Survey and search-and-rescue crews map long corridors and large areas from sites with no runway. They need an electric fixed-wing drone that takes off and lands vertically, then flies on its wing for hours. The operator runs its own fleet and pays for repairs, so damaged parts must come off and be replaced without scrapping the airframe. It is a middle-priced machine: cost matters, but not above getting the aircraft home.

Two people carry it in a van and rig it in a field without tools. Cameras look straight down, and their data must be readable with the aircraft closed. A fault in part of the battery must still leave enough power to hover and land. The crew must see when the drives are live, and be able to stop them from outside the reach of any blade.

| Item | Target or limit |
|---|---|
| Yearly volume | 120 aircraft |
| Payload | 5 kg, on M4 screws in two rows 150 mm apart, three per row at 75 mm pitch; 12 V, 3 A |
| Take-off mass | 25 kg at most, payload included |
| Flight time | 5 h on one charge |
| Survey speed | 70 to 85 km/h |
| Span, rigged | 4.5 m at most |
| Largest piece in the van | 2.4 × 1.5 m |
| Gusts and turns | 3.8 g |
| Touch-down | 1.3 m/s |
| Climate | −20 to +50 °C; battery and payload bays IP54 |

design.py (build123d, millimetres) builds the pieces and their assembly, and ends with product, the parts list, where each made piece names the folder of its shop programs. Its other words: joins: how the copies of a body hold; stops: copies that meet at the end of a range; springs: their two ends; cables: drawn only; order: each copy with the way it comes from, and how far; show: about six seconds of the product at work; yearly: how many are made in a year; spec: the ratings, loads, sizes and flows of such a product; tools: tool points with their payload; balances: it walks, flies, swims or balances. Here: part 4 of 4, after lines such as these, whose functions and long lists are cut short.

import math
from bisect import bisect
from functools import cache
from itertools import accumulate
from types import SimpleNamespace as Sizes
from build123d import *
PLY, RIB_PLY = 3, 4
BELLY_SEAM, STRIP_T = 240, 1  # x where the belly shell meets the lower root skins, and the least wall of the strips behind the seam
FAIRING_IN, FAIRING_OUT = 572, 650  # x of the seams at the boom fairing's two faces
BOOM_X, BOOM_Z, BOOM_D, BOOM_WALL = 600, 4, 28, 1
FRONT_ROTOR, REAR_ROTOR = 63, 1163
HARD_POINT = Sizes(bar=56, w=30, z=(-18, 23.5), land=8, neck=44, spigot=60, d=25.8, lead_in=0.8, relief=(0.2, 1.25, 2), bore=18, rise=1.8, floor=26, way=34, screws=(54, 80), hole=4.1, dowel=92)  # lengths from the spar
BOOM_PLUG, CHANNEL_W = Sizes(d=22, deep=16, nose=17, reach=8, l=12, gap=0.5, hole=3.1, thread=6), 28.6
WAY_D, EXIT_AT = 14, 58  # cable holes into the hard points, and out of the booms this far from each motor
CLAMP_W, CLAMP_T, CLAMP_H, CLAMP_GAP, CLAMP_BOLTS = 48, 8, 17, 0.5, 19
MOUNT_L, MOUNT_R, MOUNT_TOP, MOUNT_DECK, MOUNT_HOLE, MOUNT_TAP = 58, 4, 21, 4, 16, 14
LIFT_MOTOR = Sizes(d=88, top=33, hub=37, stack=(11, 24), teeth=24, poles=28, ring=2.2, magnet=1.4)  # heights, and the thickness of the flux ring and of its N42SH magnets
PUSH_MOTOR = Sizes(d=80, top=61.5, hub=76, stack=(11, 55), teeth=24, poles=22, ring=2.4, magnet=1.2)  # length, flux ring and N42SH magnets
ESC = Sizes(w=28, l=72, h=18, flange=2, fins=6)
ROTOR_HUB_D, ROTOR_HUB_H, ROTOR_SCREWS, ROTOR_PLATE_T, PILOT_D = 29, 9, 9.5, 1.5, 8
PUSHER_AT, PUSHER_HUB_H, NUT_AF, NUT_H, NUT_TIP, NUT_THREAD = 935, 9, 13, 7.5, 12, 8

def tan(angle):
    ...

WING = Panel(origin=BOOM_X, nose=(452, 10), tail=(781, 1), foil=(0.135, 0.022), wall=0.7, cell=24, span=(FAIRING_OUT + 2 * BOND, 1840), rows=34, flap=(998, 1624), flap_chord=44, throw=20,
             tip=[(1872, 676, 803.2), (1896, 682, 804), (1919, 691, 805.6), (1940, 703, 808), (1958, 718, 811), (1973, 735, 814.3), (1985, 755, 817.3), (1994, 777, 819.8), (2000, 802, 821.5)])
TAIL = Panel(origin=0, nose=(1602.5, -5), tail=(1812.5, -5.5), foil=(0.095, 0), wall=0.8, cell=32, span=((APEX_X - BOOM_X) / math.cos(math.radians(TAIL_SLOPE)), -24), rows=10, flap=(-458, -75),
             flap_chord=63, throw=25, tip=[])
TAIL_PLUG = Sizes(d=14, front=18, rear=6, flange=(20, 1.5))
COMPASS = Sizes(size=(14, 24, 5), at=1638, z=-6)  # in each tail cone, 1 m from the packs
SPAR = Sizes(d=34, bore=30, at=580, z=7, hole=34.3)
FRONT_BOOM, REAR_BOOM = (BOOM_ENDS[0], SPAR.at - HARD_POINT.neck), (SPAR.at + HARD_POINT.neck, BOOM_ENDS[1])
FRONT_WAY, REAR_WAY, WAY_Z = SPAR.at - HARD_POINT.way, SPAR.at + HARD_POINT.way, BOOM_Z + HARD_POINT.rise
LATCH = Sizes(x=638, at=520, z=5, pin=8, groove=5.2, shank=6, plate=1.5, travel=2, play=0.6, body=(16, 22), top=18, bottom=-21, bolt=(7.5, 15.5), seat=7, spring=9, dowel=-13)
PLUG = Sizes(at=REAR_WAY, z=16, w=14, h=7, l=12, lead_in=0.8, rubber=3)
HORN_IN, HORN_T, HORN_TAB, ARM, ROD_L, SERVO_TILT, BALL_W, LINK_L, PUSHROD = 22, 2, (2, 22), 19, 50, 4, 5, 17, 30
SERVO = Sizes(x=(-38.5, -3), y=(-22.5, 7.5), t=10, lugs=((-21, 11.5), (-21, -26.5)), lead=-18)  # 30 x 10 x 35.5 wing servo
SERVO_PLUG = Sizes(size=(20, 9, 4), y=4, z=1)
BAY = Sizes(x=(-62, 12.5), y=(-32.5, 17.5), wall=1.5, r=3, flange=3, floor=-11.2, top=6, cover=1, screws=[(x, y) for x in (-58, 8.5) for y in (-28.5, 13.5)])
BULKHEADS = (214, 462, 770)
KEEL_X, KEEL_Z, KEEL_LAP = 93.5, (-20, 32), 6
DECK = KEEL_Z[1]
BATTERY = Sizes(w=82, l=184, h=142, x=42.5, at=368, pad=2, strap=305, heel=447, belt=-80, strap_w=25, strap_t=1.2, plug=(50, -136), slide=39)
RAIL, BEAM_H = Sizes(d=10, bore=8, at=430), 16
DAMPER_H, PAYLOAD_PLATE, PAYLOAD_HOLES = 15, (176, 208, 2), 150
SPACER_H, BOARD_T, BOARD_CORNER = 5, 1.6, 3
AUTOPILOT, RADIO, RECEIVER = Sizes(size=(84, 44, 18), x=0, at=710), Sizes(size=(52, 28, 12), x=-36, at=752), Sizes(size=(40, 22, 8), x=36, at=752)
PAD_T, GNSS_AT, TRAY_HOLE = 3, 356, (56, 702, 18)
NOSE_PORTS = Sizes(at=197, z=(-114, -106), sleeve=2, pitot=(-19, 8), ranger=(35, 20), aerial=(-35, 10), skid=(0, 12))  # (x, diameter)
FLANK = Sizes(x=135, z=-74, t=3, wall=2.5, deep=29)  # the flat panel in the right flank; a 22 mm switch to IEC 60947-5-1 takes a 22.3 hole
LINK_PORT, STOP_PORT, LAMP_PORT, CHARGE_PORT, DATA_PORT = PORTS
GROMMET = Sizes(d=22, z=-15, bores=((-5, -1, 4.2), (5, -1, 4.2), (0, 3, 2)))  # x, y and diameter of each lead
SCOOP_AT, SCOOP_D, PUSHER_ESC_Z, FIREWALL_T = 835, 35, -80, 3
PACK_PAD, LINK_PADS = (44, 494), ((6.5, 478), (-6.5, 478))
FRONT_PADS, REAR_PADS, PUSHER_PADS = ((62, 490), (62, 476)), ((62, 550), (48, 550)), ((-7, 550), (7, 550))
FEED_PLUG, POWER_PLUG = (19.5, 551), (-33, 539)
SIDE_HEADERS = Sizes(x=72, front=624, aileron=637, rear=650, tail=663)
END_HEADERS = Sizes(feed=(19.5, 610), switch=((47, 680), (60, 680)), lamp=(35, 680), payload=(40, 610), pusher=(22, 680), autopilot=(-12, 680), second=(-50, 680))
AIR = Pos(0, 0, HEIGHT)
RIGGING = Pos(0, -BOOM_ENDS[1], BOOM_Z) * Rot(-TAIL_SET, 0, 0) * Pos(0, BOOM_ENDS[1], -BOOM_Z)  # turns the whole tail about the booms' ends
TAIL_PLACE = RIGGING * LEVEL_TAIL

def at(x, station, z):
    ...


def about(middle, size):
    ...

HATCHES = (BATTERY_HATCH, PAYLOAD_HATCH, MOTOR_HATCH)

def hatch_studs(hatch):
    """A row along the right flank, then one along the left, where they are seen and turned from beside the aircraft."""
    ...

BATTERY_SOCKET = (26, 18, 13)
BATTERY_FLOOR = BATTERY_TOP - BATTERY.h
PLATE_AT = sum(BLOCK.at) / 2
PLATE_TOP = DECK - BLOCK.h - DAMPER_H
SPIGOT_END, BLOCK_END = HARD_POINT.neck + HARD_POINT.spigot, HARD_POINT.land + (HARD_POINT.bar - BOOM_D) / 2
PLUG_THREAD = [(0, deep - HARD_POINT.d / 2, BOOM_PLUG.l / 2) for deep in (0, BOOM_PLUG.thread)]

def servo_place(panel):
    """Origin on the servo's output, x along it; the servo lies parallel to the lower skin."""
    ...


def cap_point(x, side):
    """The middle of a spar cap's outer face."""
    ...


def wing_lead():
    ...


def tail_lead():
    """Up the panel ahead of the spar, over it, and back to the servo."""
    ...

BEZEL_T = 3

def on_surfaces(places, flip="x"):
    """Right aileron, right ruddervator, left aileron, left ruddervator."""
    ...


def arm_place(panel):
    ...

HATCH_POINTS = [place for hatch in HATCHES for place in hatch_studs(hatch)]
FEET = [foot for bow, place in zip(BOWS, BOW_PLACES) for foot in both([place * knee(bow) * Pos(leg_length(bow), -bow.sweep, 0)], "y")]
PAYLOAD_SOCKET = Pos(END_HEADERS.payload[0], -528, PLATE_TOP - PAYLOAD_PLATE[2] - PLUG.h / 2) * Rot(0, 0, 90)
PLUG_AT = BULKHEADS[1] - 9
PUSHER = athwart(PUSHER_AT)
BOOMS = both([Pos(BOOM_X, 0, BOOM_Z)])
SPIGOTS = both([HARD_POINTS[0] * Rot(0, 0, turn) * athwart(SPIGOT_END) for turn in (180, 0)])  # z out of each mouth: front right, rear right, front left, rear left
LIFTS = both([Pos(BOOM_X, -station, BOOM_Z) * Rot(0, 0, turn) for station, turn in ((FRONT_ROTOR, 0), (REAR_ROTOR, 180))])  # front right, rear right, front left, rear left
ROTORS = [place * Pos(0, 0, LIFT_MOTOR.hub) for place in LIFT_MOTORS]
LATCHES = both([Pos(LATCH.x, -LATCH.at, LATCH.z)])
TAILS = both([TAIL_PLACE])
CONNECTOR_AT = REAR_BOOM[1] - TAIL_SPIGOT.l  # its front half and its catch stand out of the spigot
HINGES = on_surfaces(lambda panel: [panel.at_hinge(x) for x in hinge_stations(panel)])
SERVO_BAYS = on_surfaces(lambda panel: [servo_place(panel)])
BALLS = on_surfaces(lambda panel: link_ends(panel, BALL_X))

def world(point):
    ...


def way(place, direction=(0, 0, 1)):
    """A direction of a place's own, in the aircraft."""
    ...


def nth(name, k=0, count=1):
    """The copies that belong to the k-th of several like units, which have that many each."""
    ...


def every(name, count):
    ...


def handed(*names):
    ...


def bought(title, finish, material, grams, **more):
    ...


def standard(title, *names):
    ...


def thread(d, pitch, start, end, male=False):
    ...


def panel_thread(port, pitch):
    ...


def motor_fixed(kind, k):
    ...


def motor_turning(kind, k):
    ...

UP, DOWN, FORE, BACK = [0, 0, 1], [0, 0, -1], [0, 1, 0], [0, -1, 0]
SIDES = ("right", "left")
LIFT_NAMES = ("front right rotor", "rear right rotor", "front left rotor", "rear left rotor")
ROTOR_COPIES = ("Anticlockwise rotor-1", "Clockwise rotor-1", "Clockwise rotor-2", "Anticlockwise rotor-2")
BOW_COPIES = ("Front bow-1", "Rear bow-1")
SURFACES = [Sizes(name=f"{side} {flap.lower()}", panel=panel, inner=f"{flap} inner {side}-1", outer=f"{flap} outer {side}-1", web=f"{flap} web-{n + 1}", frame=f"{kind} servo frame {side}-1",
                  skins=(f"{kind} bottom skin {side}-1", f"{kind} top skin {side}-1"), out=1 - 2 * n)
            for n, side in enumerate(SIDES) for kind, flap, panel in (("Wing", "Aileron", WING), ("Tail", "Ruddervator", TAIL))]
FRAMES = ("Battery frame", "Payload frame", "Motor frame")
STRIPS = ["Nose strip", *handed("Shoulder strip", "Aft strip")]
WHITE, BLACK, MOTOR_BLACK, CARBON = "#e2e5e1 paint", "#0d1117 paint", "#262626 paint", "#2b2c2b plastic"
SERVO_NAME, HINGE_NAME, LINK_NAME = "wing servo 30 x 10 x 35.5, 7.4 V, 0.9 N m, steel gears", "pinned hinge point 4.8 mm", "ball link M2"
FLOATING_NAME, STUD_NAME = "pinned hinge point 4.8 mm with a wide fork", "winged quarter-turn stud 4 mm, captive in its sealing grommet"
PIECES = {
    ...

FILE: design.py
    "Lift controller": bought("brushless motor controller 12S 60 A, 80 A peak, with rotor parking", MOTOR_BLACK, "aluminium", 110),
    "Pusher controller": bought("brushless motor controller 12S 60 A, 80 A peak", MOTOR_BLACK, "aluminium", 110),
    "Anticlockwise rotor": bought("carbon propeller 26 x 8.5 inch, anticlockwise", CARBON, "carbon fibre", 70),
    "Clockwise rotor": bought("carbon propeller 26 x 8.5 inch, clockwise", CARBON, "carbon fibre", 70),
    "Pusher propeller": bought("carbon pusher propeller 20 x 12 inch", CARBON, "carbon fibre", 60),
    "Spinner nut": bought("spinner nut M8", MOTOR_BLACK, "aluminium", 2, threads=[thread(PILOT_D, 1.25, (0, 0, 0), (0, 0, NUT_THREAD + 0.7))]),
    "Servo": bought(SERVO_NAME, "#8a1c1c paint", "aluminium", 24),
    "Servo arm": bought(SERVO_NAME, "aluminium", "aluminium", 2),
    "Hinge fork": bought(HINGE_NAME, "white plastic", "PA6", 0.5),
    "Hinge tongue": bought(HINGE_NAME, "white plastic", "PA6", 0.4),
    "Floating fork": bought(FLOATING_NAME, "white plastic", "PA6", 0.7),
    "Floating tongue": bought(FLOATING_NAME, "white plastic", "PA6", 0.4),
    "Link ball": bought(LINK_NAME, "brass", "brass", 0.4),
    "Link socket": bought(LINK_NAME, "black plastic", "PA6", 0.3, threads=[thread(2, 0.4, (0, LINK_L, 0), (0, LINK_L - 8, 0))]),
    "Centre spar": bought("carbon tube 34 x 30, 1300 long", CARBON, "carbon fibre", 405),
    "Wing joiner": bought("carbon tube 30 x 26, ground, 400 long", CARBON, "carbon fibre", 106),
    "Latch tube": bought("carbon tube 8 x 6, 60 long", CARBON, "carbon fibre", 2),
    "Twist pin": bought("carbon rod 8, 82 long", CARBON, "carbon fibre", 6.5),
    "Spar cap": bought("pultruded carbon strip 8 x 2, 1200 long", CARBON, "carbon fibre", 30),
    "Battery": bought("lithium-ion pack 12S 44.4 V 28 Ah, 140 A continuous, with its own balancer, thermistor and protection against overcurrent both ways", "#23324a plastic", "battery", 4750),
    "Battery strap": bought("webbing strap 25 mm", "black fabric", "fabric", 10),
    "Strap buckle": bought("webbing end 25 mm with cam buckle", "black fabric", "fabric", 9),
    "Battery belt": bought("webbing strap 25 mm with cam buckle", "black fabric", "fabric", 25),
    "Battery rail": bought("carbon tube 10 x 8, 190 long", CARBON, "carbon fibre", 8),
    "Nose skid": bought("glass-fibre tube 12 x 10, 207 long", "black plastic", "glass fibre", 14),
    "Skid cap": bought("rubber end cap for 12 mm tube", "black rubber", "rubber", 2.5),
    "Hatch stud": bought(STUD_NAME, "aluminium", "aluminium", 1.5),
    "Stud grommet": bought(STUD_NAME, "black rubber", "rubber", 0.1),
    "Receptacle": bought("floating quarter-turn receptacle for a 4 mm stud", "black plastic", "PA6", 0.6),
    "Battery socket": bought("anti-spark connector 150 A, panel half", "yellow plastic", "PA6", 16),
    "Battery plug": bought("anti-spark connector 150 A, cable half", "yellow plastic", "PA6", 14),
    "Link holder": bought("isolator link holder 60 V 300 A, for a 30 mm hole, IP65", "black plastic", "PA6", 48, threads=panel_thread(LINK_PORT, 1.5)),
    "Main link": bought("anti-spark isolator link with 300 A fuse", "red plastic", "PA6", 28),
    "Arming switch": bought("latching stop switch 22 mm, two changeover contacts 24 V 1 A, IP65", "red plastic", "PA6", 18, threads=panel_thread(STOP_PORT, 1)),
    "Charge socket": bought("charge socket 22 mm with cap, 60 V 40 A, with 40 A fuse, IP65", "black plastic", "PA6", 20, threads=panel_thread(CHARGE_PORT, 1)),
    "Armed lamp": bought("flashing LED panel lamp 22 mm with domed lens, red, 20 mA, IP65", "red plastic", "PC", 9, threads=panel_thread(LAMP_PORT, 1)),
    "Data socket": bought("USB socket 22 mm with cap, IP65", "black plastic", "PA6", 12, threads=panel_thread(DATA_PORT, 1)),
    "Holder nut": bought("panel nut M30 x 1.5", "black plastic", "PA6", 1.5, threads=[thread(LINK_PORT.d, 1.5, (0, 0, 0), (0, 0, BEZEL_T))]),
    "Panel nut": bought("panel nut M22 x 1", "black plastic", "PA6", 0.6, threads=[thread(STOP_PORT.d, 1, (0, 0, 0), (0, 0, BEZEL_T))]),
    "Boom socket": bought("keyed round socket with floating contacts, 2 poles 70 A and 10 poles 3 A, sealed", "black plastic", "PA6", 7),
    "Boom plug": bought("keyed round plug for a 26 mm bore, 2 poles 70 A and 10 poles 3 A, sealed", "black plastic", "PA6", 9, threads=[thread(3, 0.5, *PLUG_THREAD)]),
    "Servo connector": bought("latching servo connector pair, 3 pole 3 A", "black plastic", "PA6", 1.2),
    "Wing socket": bought("keyed socket, 3 pole 5 A", "black plastic", "PA6", 2),
    "Payload socket": bought("keyed socket, 3 pole 5 A and 4 data poles", "black plastic", "PA6", 2),
    "Wing plug": bought("keyed plug, 3 pole 5 A", "black plastic", "PA6", 2),
    "Tail connector": bought("round latching connector pair, 7 pole 3 A", "black plastic", "PA6", 4),
    "Autopilot": bought("autopilot 5 V 3 W with two supply inputs, three inertial sensors, two barometers, 14 outputs", "#e8701a plastic", "aluminium", 75),
    "Autopilot pad": bought("damping foam tape 3 mm", "black foam", "foam", 2),
    "Telemetry radio": bought("telemetry radio 900 MHz 1 W, 5 V", "aluminium", "aluminium", 25),
    "Pilot receiver": bought("radio control receiver 2.4 GHz, 5 V", "black plastic", "ABS", 8),
    "Satellite receiver": bought("GNSS receiver, 5 V", "black plastic", "ABS", 45),
    "Compass": bought("potted compass sensor, CAN bus, 5 V", "black plastic", "ABS", 3),
    "Pitot probe": bought("pitot-static probe with airspeed sensor, 5 V", "aluminium", "aluminium", 20),
    "Rangefinder": bought("laser rangefinder sensor 100 m, 5 V", "black plastic", "ABS", 20),
    "Aerial": bought("quarter-wave aerial 900 MHz", "black plastic", "ABS", 16),
    "Damper": bought("vibration damper 15 x 15, M4 stud and M4 socket", "black rubber", "rubber", 6, threads=[thread(4, 0.7, (0, 0, 0), (0, 0, 8), True), thread(4, 0.7, (0, 0, -DAMPER_H), (0, 0, 5 - DAMPER_H))]),
    "Grommet": bought("three-hole sealing grommet for a 22 mm hole", "black rubber", "rubber", 4),
    "Boom grommet": bought("cable grommet for a 14 mm hole", "black rubber", "rubber", 0.3),
    "Cable bush": bought("rubber sleeve 14 x 12, 19 long", "black rubber", "rubber", 0.9),
    "Bow washer": bought("large washer ISO 7093 M4, 12 x 4.3 x 1", "zinc steel", "steel", 0.8),
    "Camera window": bought("optical window 56 x 2", "clear", "glass", 12),
    "Foot": bought("rubber end cap for flat bar 12 x 6", "black rubber", "rubber", 6),
    "Battery hatch seal": bought("soft foam sealing tape 4 x 3", "black foam", "foam", 2),
    "Payload hatch seal": bought("soft foam sealing tape 4 x 3", "black foam", "foam", 2),
    "Board spacer": bought("nylon spacer 6 x 3.2 x 5", "white plastic", "PA6", 0.1),
    **standard("ISO4762 M2x10", "Link screw"), **standard("ISO4762 M3x16", "Board screw"), **standard("ISO4762 M4x12", "Controller screw"),
    **standard("ISO4762 M4x30", "Mount screw"), **standard("ISO4762 M4x55", "Bow screw"), **standard("ISO4762 M4x65", "Long bow screw"),
    **standard("ISO2338 3x10", "Mount dowel"), **standard("ISO2338 3x6", "Socket dowel", "Cone dowel"), **standard("ISO7380 M3x6", "Plug screw"),
    **standard("ISO7380 M4x6", "Payload screw", "Boom screw", "Cone screw"), **standard("ISO7380 M4x10", "Motor screw", "Pusher screw"),
    **standard("TAPPING 2.2x6.5", "Servo screw", "Cover screw"), **standard("TAPPING 2.9x19", "Apex screw"), **standard("ROD M2x30", "Pushrod"), **standard("ISO2338 2x20", "Latch dowel"),
    **standard("ISO4032 M2", "Link nut"), **standard("ISO10511 M3", "Board nut"), **standard("ISO10511 M4", "Controller nut", "Bow nut"), **standard("INSERT M4x8", "Damper insert"),
    "Rotor screw": {"bought": "ISO7380 M4x16", "finish": "blackened steel"},
}


def glued(copy, *others, how="glue"):
    return [[copy, other, how] for other in others]


def threadlocked():
    """Screws that shake."""
    found = glued("Pusher base-1", *every("Pusher screw", 4)) + glued("Pusher bell-1", "Spinner nut-1")
    for host, screw, hosts, each in (("Lift base", "Motor screw", 4, 4), ("Lift bell", "Rotor screw", 4, 2), ("Motor mount", "Mount screw", 4, 4), ("Hard point", "Boom screw", 2, 4),
                                     ("Tail spigot", "Cone screw", 2, 2), ("Boom plug", "Plug screw", 4, 1), ("Link nut", "Link screw", 8, 1), ("Pushrod", "Link socket", 4, 2),
                                     ("Damper insert", "Damper", 4, 1), ("Damper", "Payload screw", 4, 1)):
        found += [join for k in range(hosts) for join in glued(*nth(host, k), *nth(screw, k, each))]
    return found


def pressed():
    seats = (("Motor mount", "Mount dowel", 4, 1), ("Hard point", "Socket dowel", 2, 2), ("Tail spigot", "Cone dowel", 2, 1), ("Tray block", "Damper insert", 4, 1))
    return [join for host, pin, hosts, each in seats for k in range(hosts) for join in glued(*nth(host, k), *nth(pin, k, each), how="press")]


def fastened():
    """Each quarter-turn stud draws its hatch against a receptacle in the frame, and its cross pin snaps into the detent there."""
    found, hosts = [], [name for name, hatch in zip(("Battery", "Payload", "Motor"), HATCHES) for _ in hatch_studs(hatch)]
    for n, name in enumerate(hosts, 1):
        found += glued(f"{name} frame-1", f"Receptacle-{n}") + glued(f"Hatch stud-{n}", f"Receptacle-{n}", how="snap")
    return found


def hinge_parts(k, part):
    """The forks or tongues of a surface, in the order of its hinges."""
    first, last = nth(f"Floating {part}", k, 2)
    return [first, *nth(f"Hinge {part}", k), last]


def joins():
    bulkheads, belly, top = ("Nose bulkhead-1", "Main bulkhead-1", "Rear bulkhead-1"), "Belly shell-1", "Top shell-1"
    sensors, strips = ("Pitot probe-1", "Rangefinder-1", "Aerial-1"), [f"{strip}-1" for strip in STRIPS]
    found = threadlocked() + pressed() + fastened()
    found += glued(belly, top, *bulkheads, *strips, "Firewall ring-1", "Front saddle-1", "Rear saddle-1", "Front seat-1", "Rear seat-1", "Port block-1", *(f"{frame}-1" for frame in FRAMES))
    found += glued(top, *bulkheads, *strips, "Firewall ring-1") + glued("Firewall ring-1", "Firewall-1") + glued("Rear bulkhead-1", "Rear saddle-1")
    found += glued("Main bulkhead-1", "Front saddle-1", *every("Battery socket", 2), "Port block-1", "Battery tray-1")
    found += glued("Motor hatch-1", "Air scoop-1") + glued("Window ring-1", "Payload hatch-1", "Camera window-1") + glued("Payload plate-1", "Payload socket-1")
    found += glued("Sensor bracket-1", belly, "Nose bulkhead-1", *sensors) + glued("Nose skid-1", "Sensor bracket-1", "Skid cap-1")
    found += glued("Battery tray-1", "Satellite receiver-1") + glued("Avionics tray-1", "Autopilot pad-1", "Telemetry radio-1", "Pilot receiver-1") + glued("Autopilot pad-1", "Autopilot-1")
    found += glued("Battery tray-1", *every("Keel", 2), *every("Tray beam", 2), *every("Battery pad", 4)) + glued("Battery belt-1", "Main bulkhead-1", how="tie")
    found += glued("Avionics tray-1", *every("Keel", 2), *every("Tray block", 4), *every("Board screw", 8))  # the screws stand as studs, so the boards come off from below
    found += glued("Link holder-1", "Main link-1", how="press")  # power plugs hold by their sprung contacts
    for k, (hatch, side) in enumerate(zip(("Battery", "Payload"), SIDES)):
        n, skin, fairing, hard_point, cone = k + 1, f"Root skin {side}-1", f"Boom fairing {side}-1", f"Hard point-{k + 1}", f"Tail cone {side}-1"
        found += glued(f"{hatch} hatch seal-1", f"{hatch} frame-1") + glued(BOW_COPIES[k], *nth("Foot", k, 2))
        found += [join for pad, clamp in zip(nth("Bow rubber", k, 2), nth("Bow clamp", k, 2)) for join in glued(clamp, pad)]
        found += glued(f"Battery strap-{n}", f"Battery-{n}", "Battery tray-1", how="tie") + glued(f"Strap buckle-{n}", f"Battery strap-{n}", how="sew")
        found += glued(f"Battery socket-{n}", f"Battery plug-{n}", how="press")
        found += glued(f"Keel-{n}", *bulkheads, "Centre spar-1", *nth("Tray block", k, 2), "Front saddle-1", "Rear saddle-1", "Battery rail-1")
        found += glued(f"Root rib-{n}", belly, "Centre spar-1", f"Shoulder strip {side}-1") + glued(f"Centre core {side}-1", f"Root rib-{n}", "Centre spar-1") + glued(top, skin)
        for shell in (skin, top):
            found += glued(shell, f"Root rib-{n}", f"Centre core {side}-1", fairing)
        found += glued(fairing, "Centre spar-1", hard_point, f"Latch housing-{n}", f"Wing socket-{n}", *nth("Cable bush", k, 2)) + glued(f"Latch bolt-{n}", f"Lock plate-{n}")
        found += glued(hard_point, "Centre spar-1", *nth("Boom socket", k, 2), *nth("Cable bush", k, 2)) + glued(f"Latch housing-{n}", f"Latch dowel-{n}")
        found += glued(f"Front boom-{n}", f"Boom cap-{n}")
        wing, tail = SURFACES[2 * k:2 * k + 2]
        cores, cheeks, rib, web = (f"Nose core {side}-1", f"Rear core {side}-1"), (f"Front cheek {side}-1", f"Rear cheek {side}-1"), f"Wing rib A-{n}", f"Spar web-{n}"
        for shell, cap in zip(wing.skins, nth("Spar cap", k, 2)):
            found += glued(shell, rib, cap, *cores) + glued(cap, web, *cheeks)
        found += glued(f"Wing joiner-{n}", rib, *cheeks) + glued(*cheeks) + glued(web, cheeks[1], *cores) + glued(rib, *cheeks, *cores, f"Plug mount-{n}")
        found += glued(cores[0], cheeks[0]) + glued(cores[1], cheeks[1], wing.web) + glued(f"Plug mount-{n}", f"Wing plug-{n}")
        found += glued(f"Latch tube-{n}", rib, cores[0], f"Latch pin-{n}") + glued(f"Twist pin-{n}", rib, cores[1])
        for copy in (*tail.skins, f"Tail spar-{n}"):
            found += glued(copy, f"Tail core {side}-1", cone)
        found += glued(f"Tail core {side}-1", tail.web) + glued(cone, f"Tail spigot-{n}", f"Compass-{n}") + glued(f"Tail spigot-{n}", f"Tail connector-{n}")
    for k, surface in enumerate(SURFACES):
        bottom, upper = surface.skins
        tongues = hinge_parts(k, "tongue")
        found += glued(bottom, upper, surface.frame) + glued(surface.web, bottom, upper) + glued(surface.frame, *nth("Servo connector", k))
        for fork, holder in zip(hinge_parts(k, "fork"), nth("Hinge block", k, 3)):
            found += glued(surface.web, fork, holder) + glued(holder, fork)
        found += glued(surface.inner, surface.outer, tongues[0], *nth("Horn", k)) + glued(surface.outer, *tongues[1:])
    return found


def mechanism():
    """Bodies, joints, loops and drives."""
    bodies = {"frame": [], "pusher": [*motor_turning("Pusher", 0), "Pusher propeller-1", "Spinner nut-1"]}
    hinge = lambda name, place, axis, on="frame", **more: {"name": name, "type": "hinge", "on": on, "moves": name, "at": world(place.position), "axis": way(place, axis), **more}
    joints, loops = [hinge("pusher", PUSHER, (0, 0, 1))], []
    drives = [{"joint": "pusher", "by": ["Pusher stator-1", "Pusher magnets-1"], "rated": 2.2, "peak": 2.75, "speed": 7000 * 6}]  # 42 A at 0.053 N m/A; loaded cruise takes 1.15, a climb at 2 m/s 2.15
    for k, name in enumerate(LIFT_NAMES):
        bodies[name] = [*motor_turning("Lift", k), ROTOR_COPIES[k], *nth("Rotor plate", k), *nth("Rotor screw", k, 2)]
        joints.append(hinge(name, ROTORS[k], (0, 0, 1)))
        drives.append({"joint": name, "by": [*nth("Lift stator", k), *nth("Lift magnets", k)], "rated": 2.4, "peak": 3.4, "speed": 5500 * 6})  # 40 A at 0.06 N m/A; hover takes 2.2 in front
    arms = on_surfaces(lambda panel: [arm_place(panel)])
    for k, surface in enumerate(SURFACES):
        name, throw = surface.name, [-surface.panel.throw, surface.panel.throw]
        eye = lambda end: [f"Link {part}-{2 * k + end + 1}" for part in ("ball", "screw", "nut")]
        bodies[name] = [surface.inner, surface.outer, *hinge_parts(k, "tongue"), *nth("Horn", k), *eye(0)]
        bodies[f"{name} servo"], bodies[f"{name} rod"] = [*nth("Servo arm", k), *eye(1)], [*nth("Link socket", k, 2), *nth("Pushrod", k)]
        joints += [hinge(name, HINGES[3 * k + 1], (1, 0, 0), range=throw), hinge(f"{name} servo", arms[k], (1, 0, 0)), hinge(f"{name} rod", BALLS[2 * k + 1], (0, 0, 1), f"{name} servo")]
        loops.append({"between": [f"{name} rod", name], "at": world(BALLS[2 * k].position), "axis": way(BALLS[2 * k])})
        drives.append({"joint": name, "by": [*nth("Servo", k), *nth("Servo arm", k)], "rated": 0.3, "peak": 0.9, "speed": 545})
    for k, side in enumerate(SIDES):
        bodies[f"{side} latch"] = [*nth("Latch bolt", k), *nth("Lock plate", k)]
        joints.append({"name": f"{side} latch", "type": "slide", "on": "frame", "moves": f"{side} latch", "at": world(LATCHES[k].position), "axis": [0, 0, 1], "range": [0, LATCH.travel]})
    return {"bodies": bodies, "joints": joints, "loops": loops, "drives": drives}


# ---------------------------------------------------------------- cables

def cable(d, colour, *corners):
    """Straight runs between the corners, joined by bends of three and a half diameters' radius."""
    corners = [Vector(c) for c in corners]
    ways = [(b - a).normalized() for a, b in zip(corners, corners[1:])]
    points = [(corners[0], ways[0])]
    for corner, before, after in zip(corners[1:], ways, ways[1:]):
        back = max(3.5 * d * tan(before.get_angle(after) / 2), d)
        points += [(corner - before * back, before), (corner + after * back, after)]
    points.append((corners[-1], ways[-1]))
    return {"d": d, "finish": f"{colour} rubber", "through": [["frame", world(p), [round(c, 4) for c in w]] for p, w in points]}


def pair(d, colour, *corners):
    """The same cable on both sides."""
    return [cable(d, colour, *((side * p.X, p.Y, p.Z) for p in map(Vector, corners))) for side in (1, -1)]


def servo_lead(across, *corners):
    """Three cores of 22 AWG side by side, on both sides of the aircraft; across is the way in which they lie at the start."""
    d, corners = 1.3, [Vector(c) for c in corners]
    ways, step, steps = [(b - a).normalized() for a, b in zip(corners, corners[1:])], Vector(across) * d, []
    for before, after in zip([ways[0], *ways], [*ways, ways[-1]]):
        step -= before * step.dot(before + after) / before.dot(before + after)
        steps.append(step)
    return [core for k, colour in enumerate(("black", "red", "white"), -1) for core in pair(d, colour, *(c + s * k for c, s in zip(corners, steps)))]


def spot(place, *point):
    return (place * Pos(*point)).position


def cables():
    main, power, phase, lead, signal = 6.5, 4.2, 3.5, 2.5, 2  # 8, 12 and 14 AWG; two sizes of sheathed signal cable
    pads, under, colours = DECK - SPACER_H - BOARD_T, -16, ("red", "black")
    drop = lambda pad, z: (at(*pad, pads), at(*pad, z))
    plug_z, esc_z, inlet, panel, found = BATTERY.plug[1], -CLAMP_H - ESC.h / 2, BULKHEADS[2] + 16, FLANK.x - FLANK.deep, []

    def to_socket(end, back, up, out):
        """Along the centre wing and through the hard point to the front (-1) or rear (1) boom's socket, that far off the middle of the way."""
        station, z = SPAR.at + end * HARD_POINT.way + back, WAY_Z + up
        return at(BELLY_SEAM - 30, station, z), at(BOOM_X + out, station, z), at(BOOM_X + out, SPAR.at + end * (SPIGOT_END - BOOM_PLUG.deep), z)

    def to_controller(lift, aside, along):
        """From a boom's plug to the hole beside its motor, and out."""
        out, plug, low = lambda y, z: spot(LIFTS[lift], aside, y, z), spot(SPIGOTS[lift], 0, 0, BOOM_PLUG.gap + BOOM_PLUG.l), esc_z - 4 + along
        return out(-abs(plug.Y - LIFTS[lift].position.Y), 2 + along), out(along - EXIT_AT, 2 + along), out(along - EXIT_AT, low), out(-ESC.l / 2, low)

    behind_socket, plus = PLUG_AT + BATTERY_SOCKET[1], 2 * BATTERY.plug[0] - PACK_PAD[0]
    found += pair(main, "black", at(PACK_PAD[0], behind_socket, plug_z), *drop(PACK_PAD, plug_z)[::-1])
    for k, (colour, x, station) in enumerate(zip(colours, (plus, PACK_PAD[0]), about(LINK_PORT.at, 7))):
        step, pack = 2.3 * (1 - 2 * k), plus * (1 - 2 * k)
        found += pair(main, colour, at(x, BATTERY.at, BATTERY_FLOOR), at(x, BATTERY.at, plug_z), at(x, PLUG_AT - 10, plug_z))
        found.append(cable(main, "red", at(pack, behind_socket, plug_z), at(pack, station, plug_z), at(pack, station, FLANK.z - 4), at(panel, station, FLANK.z - 4)))
        found.append(cable(main, "red", *drop(LINK_PADS[k], FLANK.z + 6 + 4 * step), at(panel, station, FLANK.z + 6)))
        found += pair(power, colour, *drop(FRONT_PADS[k], WAY_Z + step), at(120, FRONT_PADS[k][1], WAY_Z + step), *to_socket(-1, -1, step, 1))
        x, station = REAR_PADS[k][0], REAR_WAY + 14 + 10 * k
        found += pair(power, colour, *drop(REAR_PADS[k], under), at(x, SPAR.at + 22, under), at(x, station, -7), at(120, station, -7), *to_socket(1, -1, step, 3))
        found += [core for lift in range(2) for core in pair(power, colour, *to_controller(lift, step, 0))]
        x = PUSHER_PADS[k][0]
        found.append(cable(power, colour, *drop(PUSHER_PADS[k], under), at(x, SPAR.at + 25, under), at(GROMMET.bores[k][0], RADIO.at, under), at(GROMMET.bores[k][0], inlet, under), at(GROMMET.bores[k][0], inlet, PUSHER_ESC_Z + ESC.l / 2)))
    turn, low, high = panel - 15, FLANK.z - 4, FLANK.z + 4
    found.append(cable(power, "red", at(panel, CHARGE_PORT.at, low), at(turn, CHARGE_PORT.at, low), at(turn, LINK_PORT.at, low - 7), at(panel, LINK_PORT.at, low - 7)))
    found.append(cable(power, "black", at(panel, CHARGE_PORT.at, high), at(turn, CHARGE_PORT.at, high), at(turn, PACK_PAD[1] + 14, high + 14), *drop((PACK_PAD[0], PACK_PAD[1] + 6), high + 24)[::-1]))
    for lift in range(2):
        for y, d in ((-5, phase), (0, phase), (5, phase), (10, signal)):
            found += pair(d, "black", *(spot(LIFTS[lift], x, y, z) for x, z in ((ESC.w / 2, esc_z), (33, esc_z), (33, MOUNT_TOP + LIFT_MOTOR.stack[0] - 2))))
    for offset in (-4, 0, 4):
        bottom, station = PUSHER_ESC_Z - ESC.l / 2, BULKHEADS[2] + 11
        found.append(cable(phase, "black", at(offset, station, bottom), at(offset, station, bottom - 16), at(offset, station + 45, bottom - 16), at(34 + offset, 885 - offset, offset),
                           at(34, PUSHER_AT - 20, offset), at(34, PUSHER_AT + PUSH_MOTOR.stack[0] - 2, offset)))
    header = lambda station, z: (*drop((SIDE_HEADERS.x, station), z), at(112, station, z))
    found += pair(signal, "grey", *header(SIDE_HEADERS.front, 5), at(112, SPAR.at + 20, under), at(112, FRONT_WAY + 3.6, under), at(BELLY_SEAM - 60, FRONT_WAY + 3.6, under), *to_socket(-1, 3.6, 0, 5))
    found += pair(signal, "grey", *header(SIDE_HEADERS.rear, 5), *to_socket(1, 3.6, 1.6, -3))
    found += [core for lift in range(2) for core in pair(signal, "grey", *to_controller(lift, 0, -4))]
    found += servo_lead(FORE, *header(SIDE_HEADERS.aileron, 5), at(BELLY_SEAM - 30, PLUG.at, 14), at(FAIRING_IN - 60, PLUG.at, 14), at(FAIRING_IN - 20, PLUG.at, PLUG.z + 4), at(FAIRING_IN + 8, PLUG.at, PLUG.z + 4),
                        at(BOOM_X, PLUG.at, PLUG.z + 6.5), at(BOOM_X + 14, PLUG.at, PLUG.z + 5), at(FAIRING_OUT - PLUG.l - 10, PLUG.at, PLUG.z), at(FAIRING_OUT - PLUG.l, PLUG.at, PLUG.z))
    found += servo_lead(FORE, *wing_lead())
    for frame, place in ((Pos(), servo_place(WING)), (TAIL_PLACE, servo_place(TAIL))):  # each servo's own lead, long enough to lift it out of its bay
        inside, near, far = BAY.x[0] + SERVO_PLUG.size[0] / 2, SERVO.x[0] - 4, BAY.x[0] + 6
        loop = [(inside, SERVO_PLUG.y), (near, SERVO_PLUG.y), (near, -7), (far, -7), (far, SERVO.lead), (SERVO.x[0], SERVO.lead)]
        found += servo_lead(way(frame * place), *(spot(frame * place, x, y, SERVO_PLUG.z) for x, y in loop))

    def to_tail(aside, zigzag):
        """Down the rear boom, with slack that lets the tail come off far enough to be unplugged."""
        slack = [at(BOOM_X + zigzag, CONNECTOR_AT - 44 - 14 * k, BOOM_Z + (8 * (-1) ** k if 0 < k < 19 else 0)) for k in range(19, -1, -1)]
        return [at(BOOM_X + aside, SPAR.at + SPIGOT_END + BOOM_PLUG.gap + BOOM_PLUG.l, BOOM_Z), at(BOOM_X + aside, REAR_ROTOR, BOOM_Z), *slack, at(BOOM_X + zigzag, CONNECTOR_AT - TAIL_PLUG.front, BOOM_Z)]

    found += servo_lead(FORE, *header(SIDE_HEADERS.tail, 5), *to_socket(1, 3.6, -1.6, -4)) + servo_lead((1, 0, 0), *to_tail(-8, 0))
    in_spigot, rigged = [at(BOOM_X, station, BOOM_Z) for station in (CONNECTOR_AT + TAIL_PLUG.rear, REAR_BOOM[1])], lambda station, z: spot(RIGGING * BOOMS[0], 0, -station, z)
    over_compass = [rigged(station, 2.5) for station in about(COMPASS.at, COMPASS.size[1] + 8)]
    found += servo_lead(way(TAIL_PLACE, (1, 0, 0)), *in_spigot, *over_compass, *(spot(TAIL_PLACE, p) for p in tail_lead()))
    beside, station = AUTOPILOT.size[0] / 2, AUTOPILOT.at - 16
    found += pair(signal, "blue", at(beside, station, DECK - 10), at(beside + 18, station, DECK - 10), at(beside + 18, station, 0), at(beside + 18, SIDE_HEADERS.tail, 0), at(112, SIDE_HEADERS.tail, 0), *to_socket(1, 1.8, -4.4, -1))
    found += pair(signal, "blue", *to_tail(8, 5)) + pair(signal, "blue", *(p + (4, 0, -2) for p in in_spigot), rigged(COMPASS.at - COMPASS.size[1] / 2, COMPASS.z + COMPASS.size[2] / 2) + (4, 0, 0))
    found.append(cable(phase, "red", *drop(FEED_PLUG, under), *drop(END_HEADERS.feed, under)[::-1]))
    outside = KEEL_X + 5
    for k, (plug, z, station) in enumerate(zip((*END_HEADERS.switch, END_HEADERS.lamp), (-5, -5, -8), (*about(STOP_PORT.at, 8), LAMP_PORT.at))):  # a lead for each contact, and the lamp's
        through, run = SIDE_HEADERS.front - 2 + 4 * k, FLANK.z + 24 - 4 * k
        found.append(cable(signal, "grey", *drop(plug, z), at(plug[0], through, z), at(outside, through, z), at(outside, through, run), at(outside, station, run), at(outside, station, FLANK.z), at(panel, station, FLANK.z)))
    data = spot(PAYLOAD_SOCKET, -PLUG.l, -4, 0)
    found.append(cable(signal, "blue", *(at(x, DATA_PORT.at, z) for x, z in ((panel, FLANK.z), (outside, FLANK.z), (outside, -8), (data.X, -8), (data.X, data.Z))), data))
    found.append(cable(lead, "grey", *drop(END_HEADERS.payload, PAYLOAD_SOCKET.position.Z), spot(PAYLOAD_SOCKET, -PLUG.l, 0, 0)))
    found.append(cable(signal, "grey", *drop(END_HEADERS.pusher, under + 4), at(0, RADIO.at, under + 4), at(0, inlet, under + 4), at(0, inlet, PUSHER_ESC_Z + ESC.l / 2)))
    below, level, over = DECK - PAD_T - AUTOPILOT.size[2] + 6, DECK - 6, DECK + PLY + BEAM_H + 2
    found.append(cable(phase, "grey", *drop(END_HEADERS.autopilot, 0), at(-24, AUTOPILOT.at - 6, 0), at(-24, AUTOPILOT.at - 6, below)))
    for plug, z, x in ((POWER_PLUG, under, -31), (END_HEADERS.second, 0, -37)):  # the autopilot's two supplies
        found.append(cable(lead, "red", *drop(plug, z), at(x, AUTOPILOT.at, z), at(x, AUTOPILOT.at, below)))
    found += [cable(signal, "grey", at(unit.x * 0.9, unit.at - unit.size[1] / 2, level), at(unit.x * 0.9, AUTOPILOT.at + AUTOPILOT.size[1] / 2, level)) for unit in (RADIO, RECEIVER)]
    (hole_x, hole_at, _), side = TRAY_HOLE, AUTOPILOT.size[0] / 2
    to_autopilot = lambda x, shift: (at(x, BULKHEADS[1] + 20, over), at(hole_x + shift, hole_at + shift, over), at(hole_x + shift, hole_at + shift, level - 4), at(side, hole_at + shift, level - 4))
    from_nose = lambda port, x: (at(port[0], NOSE_PORTS.at, NOSE_PORTS.z[1] + 6), at(port[0], NOSE_PORTS.at, -60), at(x, NOSE_PORTS.at, over - 30), at(x, NOSE_PORTS.at, over))
    found.append(cable(lead, "grey", at(0, GNSS_AT + 30, DECK + 9), at(0, GNSS_AT + 45, DECK + 9), *to_autopilot(20, -4)))
    found.append(cable(signal, "grey", *from_nose(NOSE_PORTS.pitot, 36), *to_autopilot(36, 0)))
    found.append(cable(signal, "grey", *from_nose(NOSE_PORTS.ranger, 42), *to_autopilot(42, 4)))
    found.append(cable(lead, "black", *from_nose(NOSE_PORTS.aerial, -38), at(-38, BULKHEADS[1] + 20, over), at(-hole_x, hole_at, over), at(-hole_x, hole_at, level), at(-hole_x, RADIO.at - RADIO.size[1] / 2, level)))
    return found


# ---------------------------------------------------------------- order of assembly

def put(copies, source=None, travel=60, **more):
    copies = [copies] if isinstance(copies, str) else list(copies)
    return {"put": copies, **({"from": source, "travel": travel} if source else {}), **more}


def singly(copies, source, travel=60):
    return [put(copy, source, travel) for copy in copies]


def unit(name, steps, source=None, travel=60, **more):
    """Built aside, then put in."""
    return [{"group": name, "steps": steps}, put(f"@{name}", source, travel, **more)]


def surface_steps(k):
    """Hangs a control surface and links it to its servo."""
    surface, hinge, below = SURFACES[k], HINGES[3 * k], way(SERVO_BAYS[k], DOWN)
    outward, forward = way(BALLS[2 * k]), way(hinge, FORE)
    halves = [put(surface.inner), put(surface.outer, way(hinge, (surface.out, 0, 0)), 20), put(nth("Horn", k), way(hinge, DOWN), 20)]
    halves += [put(parts, forward, 30) for parts in zip(hinge_parts(k, "fork"), hinge_parts(k, "tongue"))]
    ends = list(zip(nth("Link socket", k, 2), nth("Link ball", k, 2)))
    rod = [put(nth("Pushrod", k)), put(ends[0], way(hinge, BACK), 12), put(ends[1], forward, 12)]
    return [*unit(surface.name, halves, path=[way(hinge, (0, -11, 0)), way(RIGGING if surface.panel is TAIL else AIR, (0, -80, 0))]), put([*nth("Servo", k), *nth("Servo arm", k)], below, 30), put(nth("Servo screw", k, 2), below, 25), put(nth("Servo cover", k), below, 20),
            put(nth("Cover screw", k, 4), below, 12), *unit(f"{surface.name} rod", rod, outward, 15), put(nth("Link screw", k, 2), outward, 15), put(nth("Link nut", k, 2), way(BALLS[2 * k], DOWN), 6)]


def bay_steps(k, up):
    """Lays the rear web with its hinge blocks, and the servo's frame with its connector and lead, into a panel."""
    surface = SURFACES[k]
    web = [put(surface.web), put(nth("Hinge block", k, 3), way(HINGES[3 * k], FORE), 15)]
    frame = [put(surface.frame), put(nth("Servo connector", k), way(SERVO_BAYS[k], (-surface.out, 0, 0)), 25)]
    return [*unit(f"{surface.name} web", web, up, 40), *unit(f"{surface.name} frame", frame, up, 40)]

def wing_steps(k):
    wing, side, n, inboard = SURFACES[2 * k], SIDES[k], k + 1, [2 * k - 1, 0, 0]
    spar = [put(f"Rear cheek {side}-1"), *singly([f"Wing joiner-{n}", f"Spar web-{n}", f"Front cheek {side}-1"], FORE, 40), put(f"Spar cap-{2 * k + 1}", DOWN, 20)]
    rib = [put(f"Wing rib A-{n}"), put(f"Plug mount-{n}", inboard, 10), put(f"Wing plug-{n}", inboard, 25)]
    return [put(wing.skins[0]), *unit(f"{side} spar", spar, UP), *singly([f"Nose core {side}-1", f"Rear core {side}-1", f"Spar cap-{2 * k + 2}"], UP), *bay_steps(2 * k, UP),
            *unit(f"{side} root rib", rib, inboard, 220), *singly([f"{name}-{n}" for name in ("Latch tube", "Latch pin", "Twist pin")], inboard, 100), put(wing.skins[1], UP), *surface_steps(2 * k)]


def tail_steps(k):
    tail, n, normal, rootward = SURFACES[2 * k + 1], k + 1, way(TAILS[k]), way(TAILS[k], (1 - 2 * k, 0, 0))
    cone = [put(f"Tail cone {SIDES[k]}-1"), put(f"Compass-{n}", way(RIGGING, FORE), 70), put(f"Tail spigot-{n}", FORE, 40), put(f"Cone dowel-{n}", DOWN, 10), put(f"Tail connector-{n}", FORE, 15)]
    return [put(tail.skins[0]), *singly([f"Tail core {SIDES[k]}-1", f"Tail spar-{n}"], normal, 40), *bay_steps(2 * k + 1, normal), put(tail.skins[1], normal, 40),
            *unit(f"{SIDES[k]} cone", cone, rootward, 30), *surface_steps(2 * k + 1)]


def order():
    steps, first = [put("Belly shell-1")], 0
    for frame, hatch in zip(FRAMES, HATCHES):
        receptacles = [put(f"Receptacle-{n}", way(place), 12) for n, place in enumerate(hatch_studs(hatch), first + 1)]
        steps, first = steps + unit(frame.lower(), [put(f"{frame}-1"), *receptacles], UP, 220), first + len(receptacles)
    steps += [*singly(["Battery hatch seal-1", "Payload hatch seal-1"], DOWN, 110), *singly(["Front saddle-1", "Rear saddle-1"], UP, 220)]
    for k, (bow, end, screw) in enumerate(zip(BOW_COPIES, ("Front", "Rear"), ("Bow screw", "Long bow screw"))):  # the screws align seat and saddle, and press them to the shell while they bond
        steps += [put(f"{end} seat-1", DOWN, 50), *unit(f"bow {k + 1}", [put(bow), *(put(f"Foot-{n + 1}", way(FEET[n], (1, 0, 0)), 30) for n in (2 * k, 2 * k + 1))], DOWN, 20)]
        for n in (2 * k + 1, 2 * k + 2):
            steps += unit(f"bow clamp {n}", [put(f"Bow clamp-{n}"), put(f"Bow rubber-{n}", UP, 10)], DOWN, 15)
        steps += [put(every(screw, 4), DOWN, 70), put(nth("Bow washer", k, 4), UP, 15), put(nth("Bow nut", k, 4), UP, 15)]
    steps += unit("rear bulkhead", [put("Rear bulkhead-1"), put("Grommet-1", FORE, 10), put("Pusher controller-1", BACK), put(every("Controller screw", 4), BACK, 30), put(every("Controller nut", 4), FORE, 15)], UP, 220)
    steps += singly(["Nose bulkhead-1", "Main bulkhead-1", "Sensor bracket-1", "Rangefinder-1", "Aerial-1"], UP, 300)
    steps += unit("skid", [put("Nose skid-1"), put("Skid cap-1", DOWN, 20)], DOWN, 55)
    steps += [put("Pitot probe-1", DOWN, 70), put(every("Battery socket", 2), FORE, 30), put("Port block-1", [-1, 0, 0], 40), *singly([f"{strip}-1" for strip in STRIPS], UP, 30)]
    steps += [put(["Link holder-1", "Arming switch-1", "Armed lamp-1", "Charge socket-1", "Data socket-1"], [1, 0, 0], 60), put(["Holder nut-1", *every("Panel nut", 4)], [-1, 0, 0], 30)]
    steps += unit("keels", [put("Battery rail-1"), put("Keel-1", [1, 0, 0], 10), put("Keel-2", [-1, 0, 0], 10)], UP, 280)
    steps += [put(every("Tray block", 4), UP), put(every("Damper insert", 4), DOWN, 15)]
    steps += [put(["Root skin right-1", "Root skin left-1"], DOWN), put(every("Root rib", 2), UP), put([f"{core}-1" for core in handed("Centre core")], UP), put("Centre spar-1", [1, 0, 0], 2 * FAIRING_OUT)]
    steps += unit("battery tray", [put("Battery tray-1"), put(every("Tray beam", 2), UP), put(every("Battery pad", 4), DOWN), put("Satellite receiver-1", UP)], UP, 80)
    steps += [put(strap, in_place="threaded") for strap in every("Battery strap", 2)]
    tray = [put("Avionics tray-1"), put(every("Board screw", 8), UP, 20), put(every("Board spacer", 8), DOWN, 20), put(["Power board-1", "Servo board-1"], DOWN, 20), put(every("Board nut", 8), DOWN, 12),
            put(["Autopilot pad-1", "Telemetry radio-1", "Pilot receiver-1"], DOWN, 30), put("Autopilot-1", DOWN, 30)]
    steps += unit("avionics", tray, UP, 100)
    steps += unit("pusher", [put("Firewall-1"), put(motor_fixed("Pusher", 0) + motor_turning("Pusher", 0), BACK), put(every("Pusher screw", 4), FORE, 15),
                             put("Firewall ring-1", FORE, 20)], UP, 120)
    for k, side in enumerate(SIDES):
        n, outboard = k + 1, [1 - 2 * k, 0, 0]
        bolt = [put(f"Latch bolt-{n}"), put(f"Lock plate-{n}", UP, 20)]
        latch = [put(f"Latch housing-{n}"), put(f"Latch spring-{n}", DOWN, 45), *unit(f"{side} bolt", bolt, DOWN, 35), put(f"Latch dowel-{n}", FORE, 25)]
        fairing = [put(f"Boom fairing {side}-1"), *unit(f"{side} hard point", [put(f"Hard point-{n}"), put(nth("Socket dowel", k, 2), DOWN, 10)], DOWN, 50)]
        # Each socket is wired on the bench. A cord draws its leads in at the spigot's mouth and out of the side hole, and the bush is then slid over them.
        fairing += [*(put(socket, end, 120) for socket, end in zip(nth("Boom socket", k, 2), (FORE, BACK))), put(nth("Cable bush", k, 2), [2 * k - 1, 0, 0], 35)]
        steps += unit(f"{side} fairing", [*fairing, *unit(f"{side} latch", latch, DOWN, 45), put(f"Wing socket-{n}", outboard, 20)], outboard, 110)
    steps.append(put("Top shell-1", UP, 120))  # the sockets' leads are laid to the boards before this; each boom is wired on the bench
    for k, side in enumerate(SIDES):
        for m, (end, out, root) in enumerate((("Front", FORE, BACK), ("Rear", BACK, FORE)), 2 * k):
            boom_steps = [put(f"{end} boom-{k + 1}"), put(f"Boom plug-{m + 1}", root, 80), put(f"Plug screw-{m + 1}", DOWN, 10), put(f"Boom grommet-{m + 1}", DOWN, 10)]
            steps += unit(f"{side} {end.lower()} boom", boom_steps, out, 170)
        steps += [put(nth("Boom screw", k, 4), DOWN, 20), put(f"Boom cap-{k + 1}", FORE, 15)]
    for k, name in enumerate(LIFT_NAMES):
        steps += unit(f"{name} motor", [put(nth("Motor mount", k)), put(nth("Mount dowel", k), UP, 15), put(motor_fixed("Lift", k) + motor_turning("Lift", k), UP), put(nth("Motor screw", k, 4), DOWN, 30)], UP, 40)
        steps += [put(nth("Boom clamp", k, 2), DOWN, 30), put(nth("Lift controller", k), DOWN, 30), put(nth("Mount screw", k, 4), DOWN, 35)]
    tail = [put("Tail apex-1")]
    for k, side in enumerate(SIDES):
        tail += [*unit(f"{side} tail panel", tail_steps(k), way(TAILS[k], (1 - 2 * k, 0, 0)), 60), put(f"Apex screw-{k + 1}", way(TAILS[k], DOWN), 25)]
    steps += [*unit("tail", tail, BACK, 65), put(every("Cone screw", 4), DOWN, 12)]
    for k, side in enumerate(SIDES):
        lifted = {copy: [0, 0, LATCH.travel] for copy in (*nth("Latch bolt", k), *nth("Lock plate", k))}
        steps += unit(f"{side} wing", wing_steps(k), [1 - 2 * k, 0, 0], 240, aside=lifted)
    steps += [put(every("Damper", 4), DOWN, 20), *unit("payload plate", [put("Payload plate-1"), put("Payload socket-1", DOWN, 15)], DOWN, 200), put(every("Payload screw", 4), DOWN, 15)]
    steps += [put(f"Battery-{k + 1}", path=[[0, BATTERY.slide, 0], [0, 0, -175], [200 * (1 - 2 * k), 0, 0]]) for k in range(2)]  # in from the side, up, and aft onto the rail
    steps += [*singly(every("Strap buckle", 2), DOWN, 100), put("Battery belt-1", in_place="threaded"), put(every("Battery plug", 2), path=[[0, 60, 0], [0, 0, -120]])]
    steps += [put("Battery hatch-1", DOWN, 100), *unit("payload hatch", [put("Payload hatch-1"), *singly(["Window ring-1", "Camera window-1"], UP, 20)], DOWN, 100)]
    steps += unit("motor hatch", [put("Motor hatch-1"), put("Air scoop-1", UP)], DOWN, 100)
    for n, place in enumerate(HATCH_POINTS, 1):
        steps.append(put([f"Hatch stud-{n}", f"Stud grommet-{n}"], way(place), 12, turn={"at": world(place.position), "axis": way(place), "angle": 90}))
    steps += [put(ROTOR_COPIES, UP, 30), put(every("Rotor plate", 4), UP, 15), put(every("Rotor screw", 8), UP, 20), put("Pusher propeller-1", BACK, 40), put("Spinner nut-1", BACK, 15)]
    return [*steps, put("Main link-1", [1, 0, 0], 45)]


def flight(lift, push, roll=0, pitch=0, yaw=0):
    """Turns of the lift rotors and the pusher, and shares of the control surfaces' throw."""
    spins = {name: 360 * lift * hand for name, hand in zip(LIFT_NAMES, (1, -1, -1, 1))}
    throws = zip(SURFACES, (roll, pitch + yaw, -roll, pitch - yaw))
    return {**spins, "pusher": 360 * push, **{surface.name: share * surface.panel.throw for surface, share in throws}}


product = {
    "name": "VTOL fixed-wing drone",
    "yearly": 120,
    "pieces": PIECES,
    **mechanism(),
    "joins": joins(),
    "stops": [{"joint": f"{side} latch", "at": end, "between": [*nth("Latch bolt", k), *nth("Latch dowel", k)]} for k, side in enumerate(SIDES) for end in (0, LATCH.travel)],
    "springs": [{"copy": f"Latch spring-{k + 1}", "from": [f"{side} latch", world(spot(LATCHES[k], 0, 0, LATCH.seat))], "to": ["frame", world(spot(LATCHES[k], 0, 0, LATCH.seat + LATCH.spring))]}
                for k, side in enumerate(SIDES)],
    # Rails: 44.4 V from two packs of 140 A in parallel. Hover with the payload takes 95 A; all five drives at their peak and the boards take 264 A for moments. On one pack the autopilot holds the sum to 140 A.
    #   Each pack has its own 150 A plug and 8 AWG pair; plus goes through the main link with its 300 A fuse, then by two 8 AWG to the power board's shunt.
    #   The power board has a 70 A fuse for each controller, an 8 A fuse for the servo board, and a fused converter for the autopilot's first 5 V 3 A.
    #   The servo board makes the autopilot's second 5 V 3 A, 7.4 V 3 A for each side's servos and 12 V 3 A for the payload, each behind a 2 A fuse of its own.
    #   The packs stay in and are charged at 28 A through the fused socket in the flank, which lies on their side of the link.
    # Lift motors, 52 A peak each: a 60 A controller under each; 12 AWG pair from the power board and a signal pair, without 5 V, from the servo board, through the boom's plug; three phases and a Hall lead.
    # Pusher, 52 A peak: a 60 A controller on the rear bulkhead; 12 AWG pair, signal pair, three phases. No drive has a mechanical brake.
    # Servos, 1.2 A at stall each, with their own position sensors: three-core leads from the servo board, through the wing plugs or the boom plugs and tail connectors, to a connector in each bay.
    # Autopilot: a lead from each 5 V converter, the first with the current and voltage signals; a loom for its nine outputs, which also feeds the buffer; a lead each, on ports that limit
    #   their current, to the satellite receiver, pitot probe, rangefinder, radio, pilot's receiver and the two compasses in the tail cones.
    # Payload: 12 V and a trigger from the servo board; a data lead from its socket to the one in the flank, so that a survey is read out with the hatch shut.
    # Stop: each of the arming switch's two changeover contacts has its own lead, plug and latch, and either latch alone shuts the servo board's buffer, which takes the signal from all five controllers.
    #   A lead that opens leaves its latch as it was, so the motors run on in flight; the autopilot reads both latches through 10k, and won't arm if they differ.
    #   The buffer itself feeds the lamp beside the switch. Pulling the main link cuts the supply.
    #   The motors are armed and stopped by radio from outside the rotors' reach.
    # Headers that take the same plug have the same pin-out: JST XA with 2 poles for the controllers, 3 for the servos, 4 and 6 for the autopilot's supplies, 5 for the payload and 15 for the loom;
    #   Molex MicroClasp with 3 poles for the arming switch and 2 for its lamp; JST VH for the servo board's feed.
    "cables": cables(),
    "order": order(),
    "tools": [{"on": "Payload plate-1", "at": world(at(0, PLATE_AT, PLATE_TOP - PAYLOAD_PLATE[2])), "payload_kg": 5}],
    "balances": True,
    "show": [
        {"move": flight(0, 0, roll=1, pitch=1), "seconds": 0.6},  # check of the controls
        {"move": flight(0, 0, roll=-1, pitch=-1), "seconds": 0.8},
        {"move": flight(4, 0), "seconds": 1.5, "steady": True},  # take-off
        {"move": flight(7, 3, pitch=-0.5), "seconds": 1.2, "steady": True},  # transition
        {"move": flight(7, 7, roll=0.8, yaw=0.8), "seconds": 1.2, "steady": True},  # cruise, rotors parked along the booms
        {"move": flight(7, 10), "seconds": 0.9, "steady": True},
    ],
    # Loading, within the class's 25 kg: two packs and 1.2 kg of payload, or one pack and the whole 5 kg (24 kg, centre of gravity at station 630). Two packs and 5 kg make 28.7 kg (station 586),
    "spec": {"size": [4000, 2110, None], "grams": 20000, "volts": 44.4,
             "run_hours": 5,
             "ip": 54,  # of the battery and payload bays, by seals at the hatches, ports and boom sockets; the pusher's bay and the motors are open
             "loads": [{"on": "Motor mount-1", "newtons": 115, "way": UP},  # a rotor's peak thrust
                       {"on": "Payload plate-1", "newtons": 190, "way": DOWN},  # the payload at 3.8 g
                       {"on": "Spar cap-2", "newtons": 240, "way": UP, "at": world(cap_point(1100, 1))},  # an outer wing's lift at 3.8 g, less its weight
                       {"on": "Foot-1", "newtons": 330, "way": UP}, {"on": "Foot-3", "newtons": 330, "way": UP},  # a touch-down at 1.3 m/s
                       {"on": "Foot-2", "newtons": 370, "way": [0, -0.45, 0.89]}]},  # the same, drifting forward
}
